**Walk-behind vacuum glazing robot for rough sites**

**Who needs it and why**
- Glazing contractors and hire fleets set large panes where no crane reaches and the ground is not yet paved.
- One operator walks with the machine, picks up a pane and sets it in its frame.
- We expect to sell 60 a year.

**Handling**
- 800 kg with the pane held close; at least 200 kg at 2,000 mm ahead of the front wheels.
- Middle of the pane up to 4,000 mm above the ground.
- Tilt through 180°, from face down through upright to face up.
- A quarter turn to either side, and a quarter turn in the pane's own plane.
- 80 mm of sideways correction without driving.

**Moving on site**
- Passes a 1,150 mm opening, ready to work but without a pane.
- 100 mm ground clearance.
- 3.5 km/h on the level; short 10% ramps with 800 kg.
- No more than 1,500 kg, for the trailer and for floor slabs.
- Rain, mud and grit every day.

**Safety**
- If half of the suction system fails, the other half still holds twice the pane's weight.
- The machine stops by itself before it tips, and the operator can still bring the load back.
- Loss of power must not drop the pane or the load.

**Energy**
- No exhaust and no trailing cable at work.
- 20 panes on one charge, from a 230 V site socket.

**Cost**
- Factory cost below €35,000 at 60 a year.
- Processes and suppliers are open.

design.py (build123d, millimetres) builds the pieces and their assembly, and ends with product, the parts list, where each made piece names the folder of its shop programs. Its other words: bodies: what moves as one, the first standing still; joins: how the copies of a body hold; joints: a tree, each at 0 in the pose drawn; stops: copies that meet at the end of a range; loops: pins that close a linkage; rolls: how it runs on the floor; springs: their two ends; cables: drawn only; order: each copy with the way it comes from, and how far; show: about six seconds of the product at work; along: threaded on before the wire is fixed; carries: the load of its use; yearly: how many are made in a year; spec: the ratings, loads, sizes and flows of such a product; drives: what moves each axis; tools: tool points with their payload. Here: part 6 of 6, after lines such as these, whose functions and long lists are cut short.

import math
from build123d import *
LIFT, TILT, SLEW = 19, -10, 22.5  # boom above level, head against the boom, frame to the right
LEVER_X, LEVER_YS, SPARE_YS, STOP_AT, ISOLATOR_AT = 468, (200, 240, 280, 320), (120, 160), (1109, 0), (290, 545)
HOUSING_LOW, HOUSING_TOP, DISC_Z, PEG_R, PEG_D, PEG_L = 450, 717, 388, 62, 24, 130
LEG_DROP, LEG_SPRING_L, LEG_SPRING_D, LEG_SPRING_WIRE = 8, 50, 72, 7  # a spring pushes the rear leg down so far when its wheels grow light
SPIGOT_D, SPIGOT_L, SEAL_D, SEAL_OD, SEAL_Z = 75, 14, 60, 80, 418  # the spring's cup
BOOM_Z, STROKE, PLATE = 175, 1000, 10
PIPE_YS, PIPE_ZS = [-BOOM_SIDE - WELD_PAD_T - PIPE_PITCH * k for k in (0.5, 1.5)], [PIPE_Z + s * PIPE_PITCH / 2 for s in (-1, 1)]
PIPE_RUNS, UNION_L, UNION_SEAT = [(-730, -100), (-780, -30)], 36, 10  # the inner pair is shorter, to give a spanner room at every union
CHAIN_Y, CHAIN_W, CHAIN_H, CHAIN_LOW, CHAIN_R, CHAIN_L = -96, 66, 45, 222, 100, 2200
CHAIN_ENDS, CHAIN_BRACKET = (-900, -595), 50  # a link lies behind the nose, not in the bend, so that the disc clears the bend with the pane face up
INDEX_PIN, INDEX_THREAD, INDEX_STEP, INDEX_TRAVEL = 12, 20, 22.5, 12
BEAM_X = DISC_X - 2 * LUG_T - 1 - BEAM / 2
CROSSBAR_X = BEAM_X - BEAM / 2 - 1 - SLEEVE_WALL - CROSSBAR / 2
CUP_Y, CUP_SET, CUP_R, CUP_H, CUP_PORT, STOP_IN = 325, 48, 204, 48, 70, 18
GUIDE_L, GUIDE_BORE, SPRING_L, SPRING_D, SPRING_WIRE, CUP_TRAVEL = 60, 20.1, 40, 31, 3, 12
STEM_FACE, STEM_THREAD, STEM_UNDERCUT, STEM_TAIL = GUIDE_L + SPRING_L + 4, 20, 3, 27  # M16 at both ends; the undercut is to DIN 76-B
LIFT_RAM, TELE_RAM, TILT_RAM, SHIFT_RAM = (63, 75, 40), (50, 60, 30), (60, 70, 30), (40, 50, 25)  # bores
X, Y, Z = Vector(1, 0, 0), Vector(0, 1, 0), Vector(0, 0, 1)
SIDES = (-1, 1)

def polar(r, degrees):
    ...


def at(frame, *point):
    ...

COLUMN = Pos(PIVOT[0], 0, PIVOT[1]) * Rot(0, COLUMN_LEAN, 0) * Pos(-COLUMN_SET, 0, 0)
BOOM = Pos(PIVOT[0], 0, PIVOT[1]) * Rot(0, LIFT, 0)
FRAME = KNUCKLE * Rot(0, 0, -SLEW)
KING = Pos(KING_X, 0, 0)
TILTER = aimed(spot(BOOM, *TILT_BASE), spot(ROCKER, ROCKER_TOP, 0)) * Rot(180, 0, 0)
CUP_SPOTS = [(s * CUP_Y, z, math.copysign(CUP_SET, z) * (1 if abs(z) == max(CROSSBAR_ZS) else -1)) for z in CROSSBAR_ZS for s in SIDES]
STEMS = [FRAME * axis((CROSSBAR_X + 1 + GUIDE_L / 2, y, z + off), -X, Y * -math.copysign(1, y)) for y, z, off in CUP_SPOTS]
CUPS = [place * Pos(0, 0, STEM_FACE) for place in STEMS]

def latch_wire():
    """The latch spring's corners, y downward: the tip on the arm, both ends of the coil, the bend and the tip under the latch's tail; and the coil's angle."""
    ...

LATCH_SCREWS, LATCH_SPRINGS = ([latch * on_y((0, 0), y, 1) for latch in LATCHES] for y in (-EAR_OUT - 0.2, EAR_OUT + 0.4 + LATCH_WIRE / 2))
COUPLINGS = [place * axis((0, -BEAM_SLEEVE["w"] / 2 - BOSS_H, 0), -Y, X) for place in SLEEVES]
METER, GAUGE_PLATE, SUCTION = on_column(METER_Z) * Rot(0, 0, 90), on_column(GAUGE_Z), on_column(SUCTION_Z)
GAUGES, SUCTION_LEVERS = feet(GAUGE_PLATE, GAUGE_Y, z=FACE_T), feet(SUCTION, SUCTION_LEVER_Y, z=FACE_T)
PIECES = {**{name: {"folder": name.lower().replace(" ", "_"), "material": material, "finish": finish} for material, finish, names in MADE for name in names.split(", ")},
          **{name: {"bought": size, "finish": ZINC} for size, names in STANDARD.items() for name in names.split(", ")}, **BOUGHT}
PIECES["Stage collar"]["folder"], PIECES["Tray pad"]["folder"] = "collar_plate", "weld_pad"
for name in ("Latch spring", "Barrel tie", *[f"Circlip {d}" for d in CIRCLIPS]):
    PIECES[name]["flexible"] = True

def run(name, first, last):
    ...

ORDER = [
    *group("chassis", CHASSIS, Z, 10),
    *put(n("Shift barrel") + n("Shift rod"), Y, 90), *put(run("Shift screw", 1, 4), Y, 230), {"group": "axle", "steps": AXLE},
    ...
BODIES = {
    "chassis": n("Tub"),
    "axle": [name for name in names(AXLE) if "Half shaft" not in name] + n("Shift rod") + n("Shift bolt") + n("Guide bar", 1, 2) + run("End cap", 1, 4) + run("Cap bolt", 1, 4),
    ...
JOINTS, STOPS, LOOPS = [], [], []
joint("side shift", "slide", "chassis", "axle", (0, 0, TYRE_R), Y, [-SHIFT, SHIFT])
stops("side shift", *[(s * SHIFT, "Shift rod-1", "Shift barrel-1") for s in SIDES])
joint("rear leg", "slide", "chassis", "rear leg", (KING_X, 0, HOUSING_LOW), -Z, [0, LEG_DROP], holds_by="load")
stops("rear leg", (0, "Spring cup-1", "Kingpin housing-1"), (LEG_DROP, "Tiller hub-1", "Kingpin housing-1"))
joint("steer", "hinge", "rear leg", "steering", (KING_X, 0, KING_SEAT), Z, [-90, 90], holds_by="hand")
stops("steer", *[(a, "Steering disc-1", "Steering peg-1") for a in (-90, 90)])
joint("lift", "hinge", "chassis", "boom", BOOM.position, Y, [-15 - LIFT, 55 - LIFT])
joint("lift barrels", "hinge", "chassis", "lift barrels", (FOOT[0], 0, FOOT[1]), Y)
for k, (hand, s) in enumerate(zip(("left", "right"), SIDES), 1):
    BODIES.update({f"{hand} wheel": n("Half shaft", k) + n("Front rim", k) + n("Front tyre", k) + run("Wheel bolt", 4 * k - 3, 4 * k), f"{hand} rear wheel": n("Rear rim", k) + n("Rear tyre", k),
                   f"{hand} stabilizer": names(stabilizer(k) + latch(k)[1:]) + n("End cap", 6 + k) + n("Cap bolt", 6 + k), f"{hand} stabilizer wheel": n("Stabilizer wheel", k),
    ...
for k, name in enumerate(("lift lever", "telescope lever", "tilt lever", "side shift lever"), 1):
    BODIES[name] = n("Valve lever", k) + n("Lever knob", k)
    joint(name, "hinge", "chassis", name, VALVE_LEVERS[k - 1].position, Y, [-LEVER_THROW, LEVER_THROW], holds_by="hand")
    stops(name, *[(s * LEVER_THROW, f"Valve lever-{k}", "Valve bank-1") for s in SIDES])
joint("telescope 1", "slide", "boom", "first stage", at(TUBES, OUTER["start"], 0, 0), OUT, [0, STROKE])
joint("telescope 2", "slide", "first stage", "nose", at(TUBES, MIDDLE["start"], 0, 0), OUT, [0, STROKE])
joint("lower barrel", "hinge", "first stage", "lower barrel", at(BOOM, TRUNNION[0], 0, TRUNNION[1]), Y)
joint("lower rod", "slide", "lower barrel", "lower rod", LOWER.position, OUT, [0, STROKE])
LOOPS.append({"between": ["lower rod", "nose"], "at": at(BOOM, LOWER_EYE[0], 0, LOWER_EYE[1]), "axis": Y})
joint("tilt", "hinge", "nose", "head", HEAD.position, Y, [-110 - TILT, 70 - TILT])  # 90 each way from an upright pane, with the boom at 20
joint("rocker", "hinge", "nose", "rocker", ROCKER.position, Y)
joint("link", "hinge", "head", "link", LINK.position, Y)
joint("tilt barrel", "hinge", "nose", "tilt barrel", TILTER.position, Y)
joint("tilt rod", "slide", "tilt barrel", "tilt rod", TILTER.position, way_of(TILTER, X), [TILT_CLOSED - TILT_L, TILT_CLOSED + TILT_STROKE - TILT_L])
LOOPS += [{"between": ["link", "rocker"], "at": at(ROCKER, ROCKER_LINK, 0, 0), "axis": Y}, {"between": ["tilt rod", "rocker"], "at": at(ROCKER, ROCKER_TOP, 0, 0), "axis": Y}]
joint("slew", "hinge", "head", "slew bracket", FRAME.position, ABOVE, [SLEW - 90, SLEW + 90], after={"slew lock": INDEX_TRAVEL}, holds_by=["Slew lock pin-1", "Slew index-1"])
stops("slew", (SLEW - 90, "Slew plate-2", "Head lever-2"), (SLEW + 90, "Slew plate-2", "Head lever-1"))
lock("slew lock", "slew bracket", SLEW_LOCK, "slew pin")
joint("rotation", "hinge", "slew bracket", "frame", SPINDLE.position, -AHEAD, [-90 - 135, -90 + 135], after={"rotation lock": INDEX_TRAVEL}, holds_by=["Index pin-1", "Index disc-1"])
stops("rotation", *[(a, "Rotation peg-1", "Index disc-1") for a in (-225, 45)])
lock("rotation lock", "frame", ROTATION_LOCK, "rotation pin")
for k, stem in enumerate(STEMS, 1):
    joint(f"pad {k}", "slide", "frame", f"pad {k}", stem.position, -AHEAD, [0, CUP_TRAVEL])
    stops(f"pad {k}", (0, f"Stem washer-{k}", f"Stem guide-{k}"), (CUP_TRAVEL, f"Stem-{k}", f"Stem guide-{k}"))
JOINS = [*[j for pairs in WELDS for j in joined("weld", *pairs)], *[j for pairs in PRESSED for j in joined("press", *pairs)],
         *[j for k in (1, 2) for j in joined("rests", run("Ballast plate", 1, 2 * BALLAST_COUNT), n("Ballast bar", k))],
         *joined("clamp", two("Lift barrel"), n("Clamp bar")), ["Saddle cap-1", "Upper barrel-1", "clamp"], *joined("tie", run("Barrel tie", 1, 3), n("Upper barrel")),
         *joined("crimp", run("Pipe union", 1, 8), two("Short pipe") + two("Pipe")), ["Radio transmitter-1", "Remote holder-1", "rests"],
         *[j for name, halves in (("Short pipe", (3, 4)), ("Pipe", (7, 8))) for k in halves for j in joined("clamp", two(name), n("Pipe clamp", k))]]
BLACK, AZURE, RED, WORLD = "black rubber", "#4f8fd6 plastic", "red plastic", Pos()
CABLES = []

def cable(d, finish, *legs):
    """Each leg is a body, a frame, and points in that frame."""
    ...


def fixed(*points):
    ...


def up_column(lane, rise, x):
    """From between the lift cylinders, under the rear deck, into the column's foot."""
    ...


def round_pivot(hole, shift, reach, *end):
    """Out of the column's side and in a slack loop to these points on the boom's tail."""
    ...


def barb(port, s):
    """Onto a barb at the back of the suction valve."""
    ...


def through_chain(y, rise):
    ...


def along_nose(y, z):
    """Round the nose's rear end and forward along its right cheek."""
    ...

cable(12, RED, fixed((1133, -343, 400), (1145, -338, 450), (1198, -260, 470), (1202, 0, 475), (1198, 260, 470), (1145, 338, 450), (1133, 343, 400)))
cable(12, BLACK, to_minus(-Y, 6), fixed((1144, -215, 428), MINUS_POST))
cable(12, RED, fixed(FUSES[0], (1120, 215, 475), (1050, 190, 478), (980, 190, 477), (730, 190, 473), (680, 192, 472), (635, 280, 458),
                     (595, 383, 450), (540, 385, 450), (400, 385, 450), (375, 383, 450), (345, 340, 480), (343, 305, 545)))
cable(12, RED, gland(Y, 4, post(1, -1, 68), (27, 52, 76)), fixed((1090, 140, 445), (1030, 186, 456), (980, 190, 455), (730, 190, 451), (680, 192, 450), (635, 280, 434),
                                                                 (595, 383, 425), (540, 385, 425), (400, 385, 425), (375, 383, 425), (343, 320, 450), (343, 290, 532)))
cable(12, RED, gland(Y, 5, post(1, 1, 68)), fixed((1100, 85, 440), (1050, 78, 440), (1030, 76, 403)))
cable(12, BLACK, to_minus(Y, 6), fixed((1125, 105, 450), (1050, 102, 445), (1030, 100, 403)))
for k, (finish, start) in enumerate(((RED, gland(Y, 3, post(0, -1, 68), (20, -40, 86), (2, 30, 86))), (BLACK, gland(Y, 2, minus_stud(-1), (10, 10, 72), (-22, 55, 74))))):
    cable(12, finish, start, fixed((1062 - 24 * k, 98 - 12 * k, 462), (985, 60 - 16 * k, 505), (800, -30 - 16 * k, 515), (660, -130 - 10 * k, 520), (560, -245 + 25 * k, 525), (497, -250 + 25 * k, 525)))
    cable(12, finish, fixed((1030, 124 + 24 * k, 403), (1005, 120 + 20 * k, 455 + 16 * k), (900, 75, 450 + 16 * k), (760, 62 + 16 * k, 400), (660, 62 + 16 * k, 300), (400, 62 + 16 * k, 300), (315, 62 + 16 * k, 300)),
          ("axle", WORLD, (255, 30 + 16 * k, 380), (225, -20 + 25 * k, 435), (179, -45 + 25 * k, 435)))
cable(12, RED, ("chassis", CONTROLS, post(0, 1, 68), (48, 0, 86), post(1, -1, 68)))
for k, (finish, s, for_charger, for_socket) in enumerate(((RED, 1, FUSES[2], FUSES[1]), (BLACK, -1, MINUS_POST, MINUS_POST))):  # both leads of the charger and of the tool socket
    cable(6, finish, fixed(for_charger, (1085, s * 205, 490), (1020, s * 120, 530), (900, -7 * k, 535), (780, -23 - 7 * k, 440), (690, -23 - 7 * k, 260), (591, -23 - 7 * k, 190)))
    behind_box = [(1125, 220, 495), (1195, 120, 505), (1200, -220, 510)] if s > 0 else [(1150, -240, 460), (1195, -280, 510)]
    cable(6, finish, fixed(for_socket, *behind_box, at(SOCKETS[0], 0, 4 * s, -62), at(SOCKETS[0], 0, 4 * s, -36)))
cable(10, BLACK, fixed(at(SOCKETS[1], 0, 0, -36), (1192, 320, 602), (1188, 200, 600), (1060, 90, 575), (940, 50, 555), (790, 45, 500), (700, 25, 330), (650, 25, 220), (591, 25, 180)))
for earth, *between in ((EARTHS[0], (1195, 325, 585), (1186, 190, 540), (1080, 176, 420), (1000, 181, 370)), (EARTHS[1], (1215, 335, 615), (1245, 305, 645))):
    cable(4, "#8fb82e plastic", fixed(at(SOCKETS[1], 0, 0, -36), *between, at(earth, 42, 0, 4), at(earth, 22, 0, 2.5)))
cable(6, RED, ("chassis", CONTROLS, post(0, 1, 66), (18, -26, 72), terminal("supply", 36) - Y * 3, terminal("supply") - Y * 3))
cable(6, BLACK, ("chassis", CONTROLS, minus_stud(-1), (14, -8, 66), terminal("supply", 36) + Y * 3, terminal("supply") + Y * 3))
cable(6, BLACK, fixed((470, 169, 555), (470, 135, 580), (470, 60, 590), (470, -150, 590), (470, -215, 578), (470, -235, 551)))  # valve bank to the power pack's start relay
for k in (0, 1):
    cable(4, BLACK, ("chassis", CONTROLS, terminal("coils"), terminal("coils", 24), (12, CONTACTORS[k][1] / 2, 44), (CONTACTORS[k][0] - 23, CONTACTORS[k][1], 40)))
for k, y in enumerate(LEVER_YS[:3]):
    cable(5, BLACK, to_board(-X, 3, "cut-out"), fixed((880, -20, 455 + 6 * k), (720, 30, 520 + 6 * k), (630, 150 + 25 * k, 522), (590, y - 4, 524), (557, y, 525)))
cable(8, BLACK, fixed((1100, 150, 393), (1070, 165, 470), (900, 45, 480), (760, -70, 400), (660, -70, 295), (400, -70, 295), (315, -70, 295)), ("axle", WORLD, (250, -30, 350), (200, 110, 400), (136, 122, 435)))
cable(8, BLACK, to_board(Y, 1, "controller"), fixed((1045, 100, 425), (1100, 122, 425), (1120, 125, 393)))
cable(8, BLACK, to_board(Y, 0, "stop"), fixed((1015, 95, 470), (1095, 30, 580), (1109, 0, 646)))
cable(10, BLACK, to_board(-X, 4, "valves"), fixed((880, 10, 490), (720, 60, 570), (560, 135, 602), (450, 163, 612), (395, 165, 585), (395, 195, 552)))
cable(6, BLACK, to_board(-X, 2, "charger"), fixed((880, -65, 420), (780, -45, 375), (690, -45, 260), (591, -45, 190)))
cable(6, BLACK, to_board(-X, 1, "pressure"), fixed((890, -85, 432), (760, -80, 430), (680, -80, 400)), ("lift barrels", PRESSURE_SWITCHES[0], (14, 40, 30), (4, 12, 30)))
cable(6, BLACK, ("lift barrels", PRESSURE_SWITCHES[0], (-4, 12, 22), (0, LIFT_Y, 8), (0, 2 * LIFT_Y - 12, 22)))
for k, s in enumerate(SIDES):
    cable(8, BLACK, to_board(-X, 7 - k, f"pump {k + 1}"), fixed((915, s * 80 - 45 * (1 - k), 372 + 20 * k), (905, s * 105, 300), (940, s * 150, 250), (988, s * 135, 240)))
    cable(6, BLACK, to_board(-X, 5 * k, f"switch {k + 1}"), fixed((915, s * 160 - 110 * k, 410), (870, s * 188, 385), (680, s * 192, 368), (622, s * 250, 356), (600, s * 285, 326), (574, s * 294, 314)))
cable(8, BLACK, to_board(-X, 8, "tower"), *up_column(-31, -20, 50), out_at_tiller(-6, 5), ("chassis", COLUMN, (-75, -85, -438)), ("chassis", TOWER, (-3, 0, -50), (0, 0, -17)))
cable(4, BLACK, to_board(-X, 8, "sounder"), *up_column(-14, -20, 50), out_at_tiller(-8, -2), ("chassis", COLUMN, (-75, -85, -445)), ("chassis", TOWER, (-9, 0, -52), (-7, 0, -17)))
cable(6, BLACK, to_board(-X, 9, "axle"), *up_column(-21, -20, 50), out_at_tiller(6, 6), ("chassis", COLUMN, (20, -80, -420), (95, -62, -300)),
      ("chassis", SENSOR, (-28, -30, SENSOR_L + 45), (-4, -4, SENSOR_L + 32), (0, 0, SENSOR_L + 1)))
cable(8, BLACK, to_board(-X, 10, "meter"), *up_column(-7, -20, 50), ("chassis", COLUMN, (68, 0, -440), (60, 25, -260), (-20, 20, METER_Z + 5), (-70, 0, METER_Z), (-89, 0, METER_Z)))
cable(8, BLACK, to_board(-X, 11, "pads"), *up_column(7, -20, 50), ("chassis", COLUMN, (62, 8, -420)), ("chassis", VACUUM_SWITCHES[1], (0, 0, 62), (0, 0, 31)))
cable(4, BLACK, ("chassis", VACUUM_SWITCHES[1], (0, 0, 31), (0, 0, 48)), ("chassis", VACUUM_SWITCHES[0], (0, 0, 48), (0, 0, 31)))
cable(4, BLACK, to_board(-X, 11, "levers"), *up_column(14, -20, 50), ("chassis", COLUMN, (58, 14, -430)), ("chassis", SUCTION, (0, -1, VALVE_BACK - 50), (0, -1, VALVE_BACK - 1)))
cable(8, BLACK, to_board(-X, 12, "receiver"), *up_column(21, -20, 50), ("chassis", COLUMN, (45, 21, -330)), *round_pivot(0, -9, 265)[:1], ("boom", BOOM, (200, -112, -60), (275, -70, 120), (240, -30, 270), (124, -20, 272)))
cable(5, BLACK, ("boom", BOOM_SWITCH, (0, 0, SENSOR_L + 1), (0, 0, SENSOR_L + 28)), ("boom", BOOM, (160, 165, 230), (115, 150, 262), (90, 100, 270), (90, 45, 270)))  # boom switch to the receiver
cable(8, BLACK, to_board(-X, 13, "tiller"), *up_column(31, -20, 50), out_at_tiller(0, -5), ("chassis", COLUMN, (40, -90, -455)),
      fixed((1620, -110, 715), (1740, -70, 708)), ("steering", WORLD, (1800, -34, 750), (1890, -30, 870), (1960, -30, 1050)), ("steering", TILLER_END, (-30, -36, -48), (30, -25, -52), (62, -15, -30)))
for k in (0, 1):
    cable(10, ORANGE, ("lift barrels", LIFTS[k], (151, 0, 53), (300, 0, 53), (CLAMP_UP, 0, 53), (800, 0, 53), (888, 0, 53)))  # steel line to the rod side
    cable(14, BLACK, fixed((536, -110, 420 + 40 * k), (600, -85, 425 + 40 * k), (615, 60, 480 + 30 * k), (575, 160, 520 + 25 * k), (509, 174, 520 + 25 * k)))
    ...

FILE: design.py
for k in range(4):  # two lines to the telescope, by the sequence valve and the inner pipes; two to the tilt, by the outer pipes
    (j, i), lane, chain_y = divmod(k, 2), 15 * k - 30, CHAIN_Y + 18 - 12 * k
    y, z, front, rear = PIPE_YS[j], PIPE_ZS[i], PIPE_RUNS[j][0] + UNION_SEAT - UNION_L, PIPE_RUNS[j][1] - UNION_SEAT + UNION_L
    if j == 0:
        tail_end = [(100 + 40 * i, -78, 250), (50 + 30 * i, -55, 400), (-60, -38, 478 + 16 * i), (-150 - 35 * i, -35, 470 + 8 * i), (-165 - 40 * i, -35, 425)]
        cable(12, BLACK, ("boom", BOOM, (-139, -35, 408 - 22 * i), (-80, -40, 400 - 22 * i), (10 - 22 * i, -68, 320 - 10 * i), (15 - 22 * i, y, z + 45 - 8 * i), (-35, y, z + 2), (rear, y, z)))
        ends = [along_nose(62 + 14 * i, 385), ("nose", BOOM, (-1500, 62 + 14 * i, 220), (-1510, 62 + 14 * i, 20), (-1470, 40 - 10 * i, -50), (-1435, 20 - 40 * i, -40), (-1428, 20 - 40 * i, -1))]
    else:
        tail_end = [(115 + 45 * k, y, z - 50), (65 + 45 * k, y, z), (rear, y, z)]
        ends = [("nose", BOOM, (CHAIN_ENDS[1] + 60 - 20 * i, chain_y + 12, 470), (-565 - 35 * i, -60, 580)), ("tilt barrel", TILTER, (20 + 20 * i, 20 * i - 10, 170), (110 + 30 * i, 20 * i - 10, 182), (150 + 40 * i, 20 * i - 10, 151))]
    cable(12, BLACK, fixed((559, LEVER_YS[1 + j], 560 + 20 * i), (620, 215 + 20 * k, 565 + 14 * i), (690, 70 + 6 * k, 530 + 14 * k), (770, lane + 10, 480)), *up_column(lane, 14, -60),
          ("chassis", COLUMN, (28, lane, -420)), *round_pivot(1 + j, 13 * i - 6.5, 115 + 45 * k, *tail_end))
    cable(11, BLACK, ("boom", BOOM, (front, y, z), (-822, y, z)), *through_chain(chain_y, -5), *ends)
# vacuum
for k, (s, finish) in enumerate(zip(SIDES, (BLACK, AZURE))):
    y, port = -100 - 13 * k, 16 * k - 8
    cable(10, finish, fixed((989, s * 105, 255), (962, s * 120, 265), (935, s * 160, 270), (900, s * 182, 270), (865, s * 193, 270), (820, s * 194.5, 278),
                            (720, s * 194.5, 294), (685, s * 196, 299), (625, s * 232, 310), (574, s * 273, 310)))
    cable(10, finish, fixed((560, s * 265, 308), (530, s * 225, 290), (520, s * 181, 275), (560, s * 100, 255), (680, s * 50, 300), (770, 32, 400 + 14 * k)), *up_column(32, 14 * k, -60 + 14 * k),
          ("chassis", COLUMN, (-5, 14 + s * 10, -440)), ("chassis", SUCTION, *barb("tank", s)))
    cable(6, finish, ("chassis", SUCTION, *barb("gauge", s)[::-1]), ("chassis", COLUMN, (-5, s * 30, -320)), ("chassis", GAUGES[k], (0, 8, -62), (0, 0, -25)))
    service_loop = [(50, 120 + 14 * k, 40), (15, 215 + 14 * k, -90), (-45, 310 + 14 * k, -20), (-70, 270 + 14 * k, 150)]  # long enough for all of the frame's rotation
    cable(10, finish, ("chassis", SUCTION, *barb("pads", s)[::-1]), ("chassis", COLUMN, (8, s * 26, -310)), *round_pivot(0, 8, 150 + 14 * k, (150 + 14 * k, y, 215), (90 + 14 * k, y, 262), (-100, y, 262), (-790, y, 262)),
          *through_chain(CHAIN_Y + 10 - 20 * k, 9), along_nose(62 + 14 * k, 410), ("nose", BOOM, (-1620, 64 + 14 * k, 310), (-1760, 80 + 14 * k, 250)), ("slew bracket", FRAME, *service_loop),
          ("frame", FRAME, (-75, 110, 265 + 14 * k)), ("frame", COUPLINGS[2], (95, port, -10), (60, port, 22), (36, port, 22), (16, port, 20)))
    cable(10, finish, ("frame", COUPLINGS[2], (port, -23, 20), (port, -90, 40)), ("frame", FRAME, (BEAM_X - 45 + port, -250 + 14 * k, 65), (BEAM_X - 45 + port, -250 + 14 * k, -65)),
          ("frame", COUPLINGS[1], (port, 90, 40), (port, 23, 20)))
    for inner, outer, way in ((1, 0, 1), (2, 3, -1)):
        coil = [(BEAM_X - 55 + 0.5 * out + 5 * j + 11 * k, -205 + 0.85 * out, way * (dz - 520)) for j, (dz, out) in enumerate(polar(80 - 10 * k, a) for a in (130, 190, 250, 310, 10, 70))]
        cable(10, finish, ("frame", COUPLINGS[inner], (port, -23 * way, 16), (port, -110 * way, 30)), ("frame", FRAME, *coil), ("frame", COUPLINGS[outer], (port + 20, 100 * way, 35), (port, 23 * way, 16)))
for k, (y, z, off) in enumerate(CUP_SPOTS):
    inward = -math.copysign(1, z)
    start, lane = ([(0, 0, 86), (0, 10 * inward, 118)], -150) if y < 0 else ([(0, 13 * inward, 54), (-12, 42 * inward, 56)], -88)
    over = [(CROSSBAR_X + 5, lane, z + 85 * inward), (CROSSBAR_X - 52, lane + 20, z + 55 * inward)] + [(CROSSBAR_X - 66, 50, z + off + 15 * inward)] * (y > 0)
    cable(10, (BLACK, AZURE)[(k + k // 2) % 2], ("frame", COUPLINGS[k // 2], *start), ("frame", FRAME, *over), (f"pad {k + 1}", CUPS[k], (CUP_PORT + 70, 0, -8), (CUP_PORT + 25, 0, -4)))

# ================================================================ the product
OIL = 18  # MPa at the relief valve
PUSH, PULL = ({name: round(OIL * math.pi * (bore**2 - side * rod_d**2) / 4) for name, (bore, _, rod_d) in (("lift", LIFT_RAM), ("telescope", TELE_RAM), ("tilt", TILT_RAM), ("shift", SHIFT_RAM))}
              for side in (0, 1))
LIFT_ARMS, TILT_ARMS = (0.415, 0.6), (0.082, 0.23)  # m: the least and the greatest lever of the cylinders over the range
product = {
    "name": "KS Robot 800 Offroad vacuum glazing robot", "yearly": 60, "pieces": PIECES, "bodies": BODIES, "joins": JOINS, "joints": JOINTS, "stops": STOPS, "loops": LOOPS, "order": ORDER, "cables": CABLES,
    "springs": [*[{"copy": f"Cup spring-{k}", "from": ["frame", at(stem, 0, 0, GUIDE_L)], "to": [f"pad {k}", at(stem, 0, 0, GUIDE_L + SPRING_L)]} for k, stem in enumerate(STEMS, 1)],
                *[{"copy": f"Latch spring-{k}", "from": [f"{hand} stabilizer", at(place, *latch_wire()[0])], "to": [f"{hand} latch", at(place, *latch_wire()[4])]}
                  for k, (hand, place) in enumerate(zip(("left", "right"), LATCH_SPRINGS), 1)],
                {"copy": "Leg spring-1", "from": ["rear leg", at(KING, 0, 0, HOUSING_LOW + SPIGOT_L)], "to": ["chassis", at(KING, 0, 0, HOUSING_LOW + SPIGOT_L + LEG_SPRING_L)]}],
    "rolls": {"along": -X, "wheels": [[f"{hand} {wheel}", f"{tyre} tyre-{k}"] for wheel, tyre in (("drive", "Front"), ("rear wheel", "Rear")) for k, hand in enumerate(("left", "right"), 1)]},
    "drives": [  # for a cylinder, rated is the least and peak the most that the oil gives against the load; its brake is its holding valve or closed spool
        *[{"joint": f"{hand} drive", "by": ["Transaxle-1", f"Half shaft-{k}"], "rated": 135, "peak": 500, "speed": 280, "brake": True}
          for k, hand in enumerate(("left", "right"), 1)],  # one motor drives both wheels through the differential; each is given half its torque
        {"joint": "side shift", "by": ["Shift barrel-1", "Shift rod-1"], "rated": PULL["shift"], "peak": PUSH["shift"], "speed": 10, "brake": True},
        {"joint": "lift", "by": ["Lift barrel-1", "Lift rod-1"], "rated": 2 * PUSH["lift"] * LIFT_ARMS[0], "peak": 2 * PUSH["lift"] * LIFT_ARMS[1], "speed": 2,
         "brake": True},
        {"joint": "telescope 1", "by": ["Upper barrel-1", "Upper rod-1"], "rated": PULL["telescope"], "peak": PUSH["telescope"], "speed": 65, "brake": True},
        {"joint": "telescope 2", "by": ["Lower barrel-1", "Lower rod-1"], "rated": PULL["telescope"], "peak": PUSH["telescope"], "speed": 65, "brake": True},
        {"joint": "tilt", "by": ["Tilt barrel-1", "Tilt rod-1"], "rated": PULL["tilt"] * TILT_ARMS[0], "peak": PULL["tilt"] * TILT_ARMS[1], "speed": 8, "brake": True}],
    "tools": [{"on": "Beam hub-1", "at": at(FRAME, CROSSBAR_X + 1 + GUIDE_L / 2 - STEM_FACE - CUP_H, 0, 0), "payload_kg": 800}],
    # The load chart is 800 kg drawn in, 600 at 500 out, 400 at 1000, 280 at 1500 and 200 at 2000, and half of each with the frame slewed; only its top figure can be given here
    "carries": [{"on": run("Cup plate", 1, 8), "newtons": 7850}],
    "spec": {"grams": 1260000, "volts": 24, "watts": 4700,
             "flows": [{"of": "air", "bar": 0.85, "in": at(CUPS[0], CUP_PORT, 0, CUP_H - 9), "out": at(CUPS[0], CUP_PORT + 22, 0, -4), "bore": 6}],
             "work": [{"drive": "tilt rod", "by": "fluid", "out": "tilt", "travel": 180, "rated": PUSH["tilt"]},
                      *[{"drive": name, "by": "fluid", "out": name, "travel": STROKE, "rated": PUSH["telescope"]} for name in ("telescope 1", "telescope 2")]]},
    "show": [
        {"move": {"slew lock": INDEX_TRAVEL, "rotation lock": INDEX_TRAVEL}, "seconds": 0.3},
        {"move": {"slew": SLEW, "rotation": -90}, "seconds": 1},
        {"move": {"slew lock": 0, "rotation lock": 0, "left suction": 90, "right suction": 90}, "seconds": 0.3},
        {"move": {"lift": -24, "tilt": 15, "roll": 500}, "seconds": 1.2},
        {"move": {"lift": 26, "tilt": -35, "telescope 1": 1000}, "seconds": 1.6},
        {"move": {"telescope 2": 800, "side shift": 45}, "seconds": 1},
        {"move": {"tilt": 55, "steer": 30}, "seconds": 1.2}]}
